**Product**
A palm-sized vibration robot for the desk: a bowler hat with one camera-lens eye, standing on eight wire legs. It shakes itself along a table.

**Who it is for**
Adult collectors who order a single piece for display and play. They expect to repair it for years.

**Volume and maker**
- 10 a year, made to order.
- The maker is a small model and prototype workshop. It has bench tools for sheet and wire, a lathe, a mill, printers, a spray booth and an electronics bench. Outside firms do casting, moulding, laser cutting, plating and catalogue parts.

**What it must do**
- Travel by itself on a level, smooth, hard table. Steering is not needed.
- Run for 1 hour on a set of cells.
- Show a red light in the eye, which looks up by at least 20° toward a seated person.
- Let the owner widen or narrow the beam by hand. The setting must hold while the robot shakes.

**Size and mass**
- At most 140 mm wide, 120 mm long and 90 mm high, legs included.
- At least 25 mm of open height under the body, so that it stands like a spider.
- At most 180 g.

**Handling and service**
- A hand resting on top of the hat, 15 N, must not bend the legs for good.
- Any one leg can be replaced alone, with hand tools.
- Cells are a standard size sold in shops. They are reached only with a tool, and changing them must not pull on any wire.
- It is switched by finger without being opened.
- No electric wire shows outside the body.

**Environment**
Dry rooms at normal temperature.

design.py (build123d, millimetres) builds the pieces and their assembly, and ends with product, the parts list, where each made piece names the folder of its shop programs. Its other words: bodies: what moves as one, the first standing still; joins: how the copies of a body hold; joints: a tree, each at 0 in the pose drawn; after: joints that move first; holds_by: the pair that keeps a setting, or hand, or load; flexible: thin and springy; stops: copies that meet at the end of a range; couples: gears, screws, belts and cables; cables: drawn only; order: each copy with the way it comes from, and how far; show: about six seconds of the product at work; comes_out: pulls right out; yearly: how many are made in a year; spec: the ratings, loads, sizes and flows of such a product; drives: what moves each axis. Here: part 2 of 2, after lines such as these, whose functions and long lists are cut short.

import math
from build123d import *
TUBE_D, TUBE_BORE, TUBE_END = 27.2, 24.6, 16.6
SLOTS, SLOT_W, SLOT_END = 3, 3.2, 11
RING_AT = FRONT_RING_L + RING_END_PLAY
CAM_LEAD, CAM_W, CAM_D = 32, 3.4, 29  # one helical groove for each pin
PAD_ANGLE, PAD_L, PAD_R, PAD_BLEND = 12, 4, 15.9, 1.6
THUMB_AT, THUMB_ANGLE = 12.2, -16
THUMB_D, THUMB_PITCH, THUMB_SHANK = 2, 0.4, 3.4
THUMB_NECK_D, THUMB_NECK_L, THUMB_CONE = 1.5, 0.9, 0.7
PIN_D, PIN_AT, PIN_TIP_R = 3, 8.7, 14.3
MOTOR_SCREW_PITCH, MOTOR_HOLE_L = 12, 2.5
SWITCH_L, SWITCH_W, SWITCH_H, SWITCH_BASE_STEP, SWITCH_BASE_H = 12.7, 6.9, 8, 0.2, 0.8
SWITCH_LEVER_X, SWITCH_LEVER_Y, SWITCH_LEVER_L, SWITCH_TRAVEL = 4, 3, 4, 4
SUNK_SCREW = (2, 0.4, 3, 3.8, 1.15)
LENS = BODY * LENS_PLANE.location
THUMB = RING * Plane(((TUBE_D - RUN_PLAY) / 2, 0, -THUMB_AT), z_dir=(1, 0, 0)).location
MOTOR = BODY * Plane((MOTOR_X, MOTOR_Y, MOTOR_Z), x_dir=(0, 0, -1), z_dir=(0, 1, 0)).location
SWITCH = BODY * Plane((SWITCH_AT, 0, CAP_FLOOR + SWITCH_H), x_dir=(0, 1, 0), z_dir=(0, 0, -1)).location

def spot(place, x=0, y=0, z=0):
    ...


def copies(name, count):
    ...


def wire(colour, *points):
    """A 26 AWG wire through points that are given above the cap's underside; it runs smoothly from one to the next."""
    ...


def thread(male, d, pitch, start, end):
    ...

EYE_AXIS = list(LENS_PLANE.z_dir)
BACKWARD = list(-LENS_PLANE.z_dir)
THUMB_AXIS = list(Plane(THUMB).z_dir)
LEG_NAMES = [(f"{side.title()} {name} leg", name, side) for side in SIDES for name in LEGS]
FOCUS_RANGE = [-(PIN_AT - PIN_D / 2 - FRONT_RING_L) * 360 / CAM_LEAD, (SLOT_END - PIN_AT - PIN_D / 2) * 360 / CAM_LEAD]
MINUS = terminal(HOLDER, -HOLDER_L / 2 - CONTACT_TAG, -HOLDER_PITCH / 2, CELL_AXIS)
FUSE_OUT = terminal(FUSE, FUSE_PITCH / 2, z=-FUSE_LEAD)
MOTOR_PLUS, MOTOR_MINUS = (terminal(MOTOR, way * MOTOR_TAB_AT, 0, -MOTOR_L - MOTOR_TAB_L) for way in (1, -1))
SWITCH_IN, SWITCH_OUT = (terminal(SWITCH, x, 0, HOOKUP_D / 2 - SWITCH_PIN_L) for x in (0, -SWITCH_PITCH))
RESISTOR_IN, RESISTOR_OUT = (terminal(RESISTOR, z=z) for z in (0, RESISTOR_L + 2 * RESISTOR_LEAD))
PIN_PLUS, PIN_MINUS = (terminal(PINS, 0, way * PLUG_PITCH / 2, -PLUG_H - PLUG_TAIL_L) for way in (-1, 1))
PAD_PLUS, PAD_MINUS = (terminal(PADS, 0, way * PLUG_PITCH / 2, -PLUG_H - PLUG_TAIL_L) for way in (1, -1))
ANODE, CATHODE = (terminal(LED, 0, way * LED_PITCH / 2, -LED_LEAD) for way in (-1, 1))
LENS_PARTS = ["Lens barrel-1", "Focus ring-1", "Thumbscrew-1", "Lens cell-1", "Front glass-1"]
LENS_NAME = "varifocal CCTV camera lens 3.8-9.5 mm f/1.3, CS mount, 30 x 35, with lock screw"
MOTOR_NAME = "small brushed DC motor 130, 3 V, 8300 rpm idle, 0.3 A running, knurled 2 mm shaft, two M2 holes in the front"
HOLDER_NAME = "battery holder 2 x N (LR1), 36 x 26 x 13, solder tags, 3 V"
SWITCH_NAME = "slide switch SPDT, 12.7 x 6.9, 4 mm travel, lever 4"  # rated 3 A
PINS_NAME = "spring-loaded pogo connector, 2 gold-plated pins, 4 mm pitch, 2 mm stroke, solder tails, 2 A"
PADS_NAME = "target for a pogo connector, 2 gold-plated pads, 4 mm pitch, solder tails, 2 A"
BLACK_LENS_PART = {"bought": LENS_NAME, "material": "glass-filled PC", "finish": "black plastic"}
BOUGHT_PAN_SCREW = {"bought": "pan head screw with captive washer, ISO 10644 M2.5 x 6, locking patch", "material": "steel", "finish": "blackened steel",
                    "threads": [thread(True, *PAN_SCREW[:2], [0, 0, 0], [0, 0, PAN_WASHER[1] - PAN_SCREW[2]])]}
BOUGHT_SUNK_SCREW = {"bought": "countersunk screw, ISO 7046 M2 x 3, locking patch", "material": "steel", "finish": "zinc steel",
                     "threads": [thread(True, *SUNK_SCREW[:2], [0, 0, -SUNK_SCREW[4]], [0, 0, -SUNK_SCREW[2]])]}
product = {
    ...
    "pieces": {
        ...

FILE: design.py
        "Leg plate": {"folder": "leg_plate", "material": "steel DC01", "finish": "zinc steel"},
        "Motor bracket": {"folder": "motor_bracket", "material": "steel DC01", "finish": "zinc steel"},
        "Battery bracket": {"folder": "battery_bracket", "material": "steel DC01", "finish": "zinc steel"},
        "Lens barrel": {**BLACK_LENS_PART, "grams": 25},
        "Focus ring": {**BLACK_LENS_PART, "grams": 2.6, "threads": [thread(False, THUMB_D, THUMB_PITCH, [PAD_R, 0, RING_AT - THUMB_AT], [TUBE_D / 2, 0, RING_AT - THUMB_AT])]},
        "Lens cell": {**BLACK_LENS_PART, "grams": 4.5},  # with the glasses behind the front one
        "Front glass": {"bought": LENS_NAME, "material": "glass", "finish": "clear glass", "grams": 1.3},
        "Thumbscrew": {"bought": LENS_NAME, "material": "steel", "finish": "blackened steel", "grams": 0.4,  # its thread gets a nylon patch
                       "threads": [thread(True, THUMB_D, THUMB_PITCH, [0, 0, 0], [0, 0, THUMB_SHANK - THUMB_NECK_L])]},
        "LED": {"bought": "red LED 10 mm, 13.5 long, 2 V 20 mA", "material": "epoxy", "finish": "#ff1e28 plastic", "grams": 1},
        "Resistor": {"bought": "film resistor 220 ohm 0.25 W", "material": "ceramic", "finish": "#c8aa78 paint", "grams": 0.2},
        "Pin housing": {"bought": PINS_NAME, "material": "PA6", "finish": "black plastic", "grams": 0.14},
        "Spring pin": {"bought": PINS_NAME, "material": "brass", "finish": "brass", "grams": 0.06},
        "Pad housing": {"bought": PADS_NAME, "material": "PA6", "finish": "black plastic", "grams": 0.14},
        "Contact pad": {"bought": PADS_NAME, "material": "brass", "finish": "brass", "grams": 0.06},
        "Motor": {"bought": MOTOR_NAME, "material": "steel", "finish": "zinc steel", "grams": 16.6,
                  "threads": [thread(False, *SUNK_SCREW[:2], [way * MOTOR_SCREW_PITCH / 2, 0, 0], [way * MOTOR_SCREW_PITCH / 2, 0, -MOTOR_HOLE_L]) for way in (-1, 1)]},
        "Motor shaft": {"bought": MOTOR_NAME, "material": "steel", "finish": "steel", "grams": 0.27},
        "Battery holder": {"bought": HOLDER_NAME, "material": "ABS", "finish": "black plastic", "grams": 3},
        "Holder contacts": {"bought": HOLDER_NAME, "material": "spring steel, nickel plated", "finish": "nickel", "grams": 0.8, "flexible": True},
        "Fuse": {"bought": "resettable fuse, 0.9 A hold, 1.8 A trip, at most 0.25 ohm, 7.4 x 12.2 x 3, radial leads", "material": "epoxy", "finish": "#dcaa1e plastic", "grams": 0.5},
        "Cell": {"bought": "alkaline cell LR1 (N), 1.5 V 800 mAh", "material": "steel", "finish": "nickel", "grams": 9},
        "Switch": {"bought": SWITCH_NAME, "material": "zinc steel", "finish": "zinc steel", "grams": 1.54},
        "Switch lever": {"bought": SWITCH_NAME, "material": "pom", "finish": "black plastic", "grams": 0.3},
        **{name: BOUGHT_PAN_SCREW for name in ("Leg screw", "Cap screw", "Hat screw")},
        **{name: BOUGHT_SUNK_SCREW for name in ("Motor screw", "Holder screw")},
        "Hat insert": {"bought": "INSERT M2.5x4"},
        "Centre screw": {"bought": "STUD M3x10"},
        "Centre nut": {"bought": "ISO10511 M3"},
    },
    "bodies": {
        "body": ["Cap-1"],
        "rotor": ["Motor shaft-1", "Weight-1"],
        "focus ring": ["Focus ring-1"],
        "thumbscrew": ["Thumbscrew-1"],
        "front group": ["Lens cell-1", "Front glass-1"],
        "switch lever": ["Switch lever-1"],
    },
    "joins": [
        ["Lens barrel-1", "Hat-1", "glue"],
        ["Front glass-1", "Lens cell-1", "glue"],
        ["LED-1", "Lens barrel-1", "glue"],
        ["Pad housing-1", "Hat-1", "glue"],
        ["Pin housing-1", "Cap-1", "glue"],
        ["Resistor-1", "Cap-1", "glue"],
        ["Fuse-1", "Battery holder-1", "glue"],
        ["Switch-1", "Cap-1", "snap"],
        *[[name, "Hat-1", "press"] for name in copies("Hat insert", 2)],
        ["Centre screw-1", "Battery bracket-1", "press"],
        ["Weight-1", "Motor shaft-1", "press"],
        *[[name, "Battery holder-1", "snap"] for name in copies("Cell", 2)],
    ],
    "joints": [
        {"name": "shaker", "type": "hinge", "on": "body", "moves": "rotor", "at": spot(MOTOR), "axis": [0, 1, 0]},
        {"name": "focus", "type": "hinge", "on": "body", "moves": "focus ring", "at": spot(LENS, z=-PIN_AT), "axis": EYE_AXIS, "range": FOCUS_RANGE,
         "after": {"lock": 360}, "holds_by": ["Thumbscrew-1", "Lens barrel-1"]},
        {"name": "lock", "type": "screw", "on": "focus ring", "moves": "thumbscrew", "at": spot(THUMB), "axis": THUMB_AXIS, "pitch": THUMB_PITCH,
         "range": [0, (PAD_R - TUBE_D / 2) / THUMB_PITCH * 360], "comes_out": True},  # a nylon patch on its thread holds it against the shaking
        {"name": "front group", "type": "slide", "on": "body", "moves": "front group", "at": spot(LENS, z=-PIN_AT), "axis": EYE_AXIS,
         "range": [-angle * CAM_LEAD / 360 for angle in FOCUS_RANGE[::-1]]},
        {"name": "switch", "type": "slide", "on": "body", "moves": "switch lever", "at": spot(SWITCH, z=SWITCH_H), "axis": [0, 1, 0], "range": [0, SWITCH_TRAVEL]},  # drawn switched on; its own detent holds it
    ],
    "couples": [{"follows": "front group", "drive": "focus", "ratio": -CAM_LEAD / 360, "between": ["Lens cell-1", "Focus ring-1"], "starts": SLOTS}],
    "stops": [{"joint": "focus", "at": angle, "between": ["Lens cell-1", "Lens barrel-1"]} for angle in FOCUS_RANGE],
    # On these cells the motor runs at about 5500 rpm. 3.1 g at 2.4 mm then shakes with 2.4 N, less up to 0.2 N for the fuse, against a weight of 1.5 N, and the feet slip.
    "drives": [{"joint": "shaker", "by": ["Motor-1", "Motor shaft-1"], "rated": 0.00055, "peak": 0.0015, "speed": 33000, "brake": False}],
    # One rail: 3 V from two LR1 cells in series, 0.3 A running, 0.7 A stalled. There is no driver, sensor or brake; the fuse guards every wire, and the 3 A switch is the stop, and cuts both loads.
    #   holder + -> fuse -> switch (wire 1) -> motor + (wire 2); motor - -> holder - (wire 3)
    #   switch -> 220 ohm (wire 4) -> front pin (wire 5); front pad -> LED anode (wire 6), 3.6 mA; cathode -> rear pad (wire 7); rear pin -> holder - (wire 8)
    # All wires are cut to length and keep to the left side, away from the weight; 1, 2 and 8 lie under the holder. Solder and sleeves are not drawn
    "cables": [
        wire("red", FUSE_OUT, (2.2, -19.6, 8), (-3.6, -18.6, 7.6), (-7, -15.6, 7.3), (-10.2, -11.6, 7.6), (-11.8, -7.6, 9.6), (-14.4, -3.8, 12.4), SWITCH_IN),
        wire("red", SWITCH_OUT, (-14.4, -7, 12.5), (-12.4, -11, 9.2), (-10.2, -14.6, 6.2), (-5.5, -16.6, 5.6), (2, -18, 5.4), (8.5, -19.6, 7), (12.2, -20.2, 9.8), MOTOR_PLUS),
        wire("black", MOTOR_MINUS, (9, -21.6, 26.5), (1.5, -21.9, 27.3), MINUS),
        wire("red", SWITCH_OUT, (-16.8, -8.6, 12.9), (-16, -11.6, 10.4), (-15.2, -12, 6.8), RESISTOR_IN),
        wire("red", RESISTOR_OUT, (-22.6, -13.6, 4.2), (-19.8, -16, 5.6), PIN_PLUS),
        wire("red", PAD_PLUS, (-15.2, -14.4, 22.6), (-14.4, -10.4, 20.8), (-15.4, -6.6, 18), (-19, -3.2, 16.9), ANODE),
        wire("black", CATHODE, (-19, 0.6, 16.2), (-15, -2.2, 16.2), (-12.8, -6.6, 18.4), (-12.2, -12, 21.8), (-12.7, -16.6, 23), PAD_MINUS),
        wire("black", PIN_MINUS, (-12.4, -18, 5.6), (-9, -16.8, 3.8), (-4.5, -17.8, 3.6), (-0.4, -20.6, 4.8), (1.4, -23, 9), (1.2, -23.4, 16), (-0.4, -22.6, 23), MINUS),
    ],
    "order": [
        {"group": "lens", "steps": [{"put": LENS_PARTS}, {"put": ["LED-1"], "from": BACKWARD, "travel": 30}]},
        {"group": "head", "steps": [
            {"put": ["Hat-1"]},
            {"put": copies("Hat insert", 2), "from": [0, 0, -1], "travel": 20},
            {"put": ["@lens"], "from": EYE_AXIS, "travel": 40},
            {"put": ["Pad housing-1", *copies("Contact pad", 2)], "from": [0, 0, -1], "travel": 25}]},
        {"group": "shaker", "steps": [
            {"put": ["Motor bracket-1"]},
            {"put": ["Motor-1", "Motor shaft-1"], "from": [0, -1, 0], "travel": 25},
            {"put": copies("Motor screw", 2), "from": [0, 1, 0], "travel": 12},
            {"put": ["Weight-1"], "from": [0, 1, 0], "travel": 12}]},
        {"group": "supply", "steps": [
            {"put": ["Battery bracket-1"]},
            {"put": ["Centre screw-1"], "from": [0, 0, 1], "travel": 35},
            {"put": ["Battery holder-1", "Holder contacts-1"], "from": [-1, 0, 0], "travel": 15},
            {"put": copies("Holder screw", 2), "from": [-1, 0, 0], "travel": 20},
            {"put": ["Fuse-1"], "from": [0, -1, 0], "travel": 15}]},
        {"put": ["Cap-1"]},
        {"put": ["Leg plate-1"], "from": [0, 0, 1], "travel": 20},
        {"put": copies("Cap screw", 2), "from": [0, 0, -1], "travel": 10},
        *[{"put": [f"{label}-1"], "from": [0, 0, -1], "travel": 15} for label, _, _ in LEG_NAMES],  # the cap lies upside down for this
        {"put": copies("Leg screw", len(LEG_NAMES)), "from": [0, 0, -1], "travel": 45},
        {"put": ["Switch-1", "Switch lever-1"], "from": [0, 0, 1], "travel": 25},
        {"put": ["Resistor-1"], "from": [0, 0, 1], "travel": 20},
        {"put": ["Pin housing-1", *copies("Spring pin", 2)], "from": [0, 0, 1], "travel": 20},
        {"put": ["@shaker"], "from": [0, 0, 1], "travel": 25},
        {"put": ["@supply"], "from": [0, 0, 1], "travel": 35},
        {"put": ["Centre nut-1"], "from": [0, 0, -1], "travel": 45},
        {"put": ["Cell-2"], "path": [[-3.5, 0, 0], [-9, 0, 9], [0, 0, 25]]},
        {"put": ["Cell-1"], "path": [[-13, 0, 0], [0, 0, 15]]},
        {"put": ["@head"], "from": [0, 0, 1], "travel": 45},
        {"put": copies("Hat screw", 2), "from": [0, 0, -1], "travel": 55},
    ],
    "show": [
        {"move": {"switch": SWITCH_TRAVEL}, "seconds": 0.2},
        {"move": {"lock": 360}, "seconds": 0.4},
        {"move": {"focus": -55}, "seconds": 0.9},
        {"move": {"focus": 0}, "seconds": 0.7},
        {"move": {"lock": 0}, "seconds": 0.3},
        {"move": {"switch": 0}, "seconds": 0.3},
        {"light": True, "seconds": 0.2},
        {"move": {"shaker": 4320}, "seconds": 3, "steady": True},
    ],
    "spec": {"grams": 140, "volts": 3, "watts": 0.9, "run_hours": 1},  # the pieces add up to 155 g
}
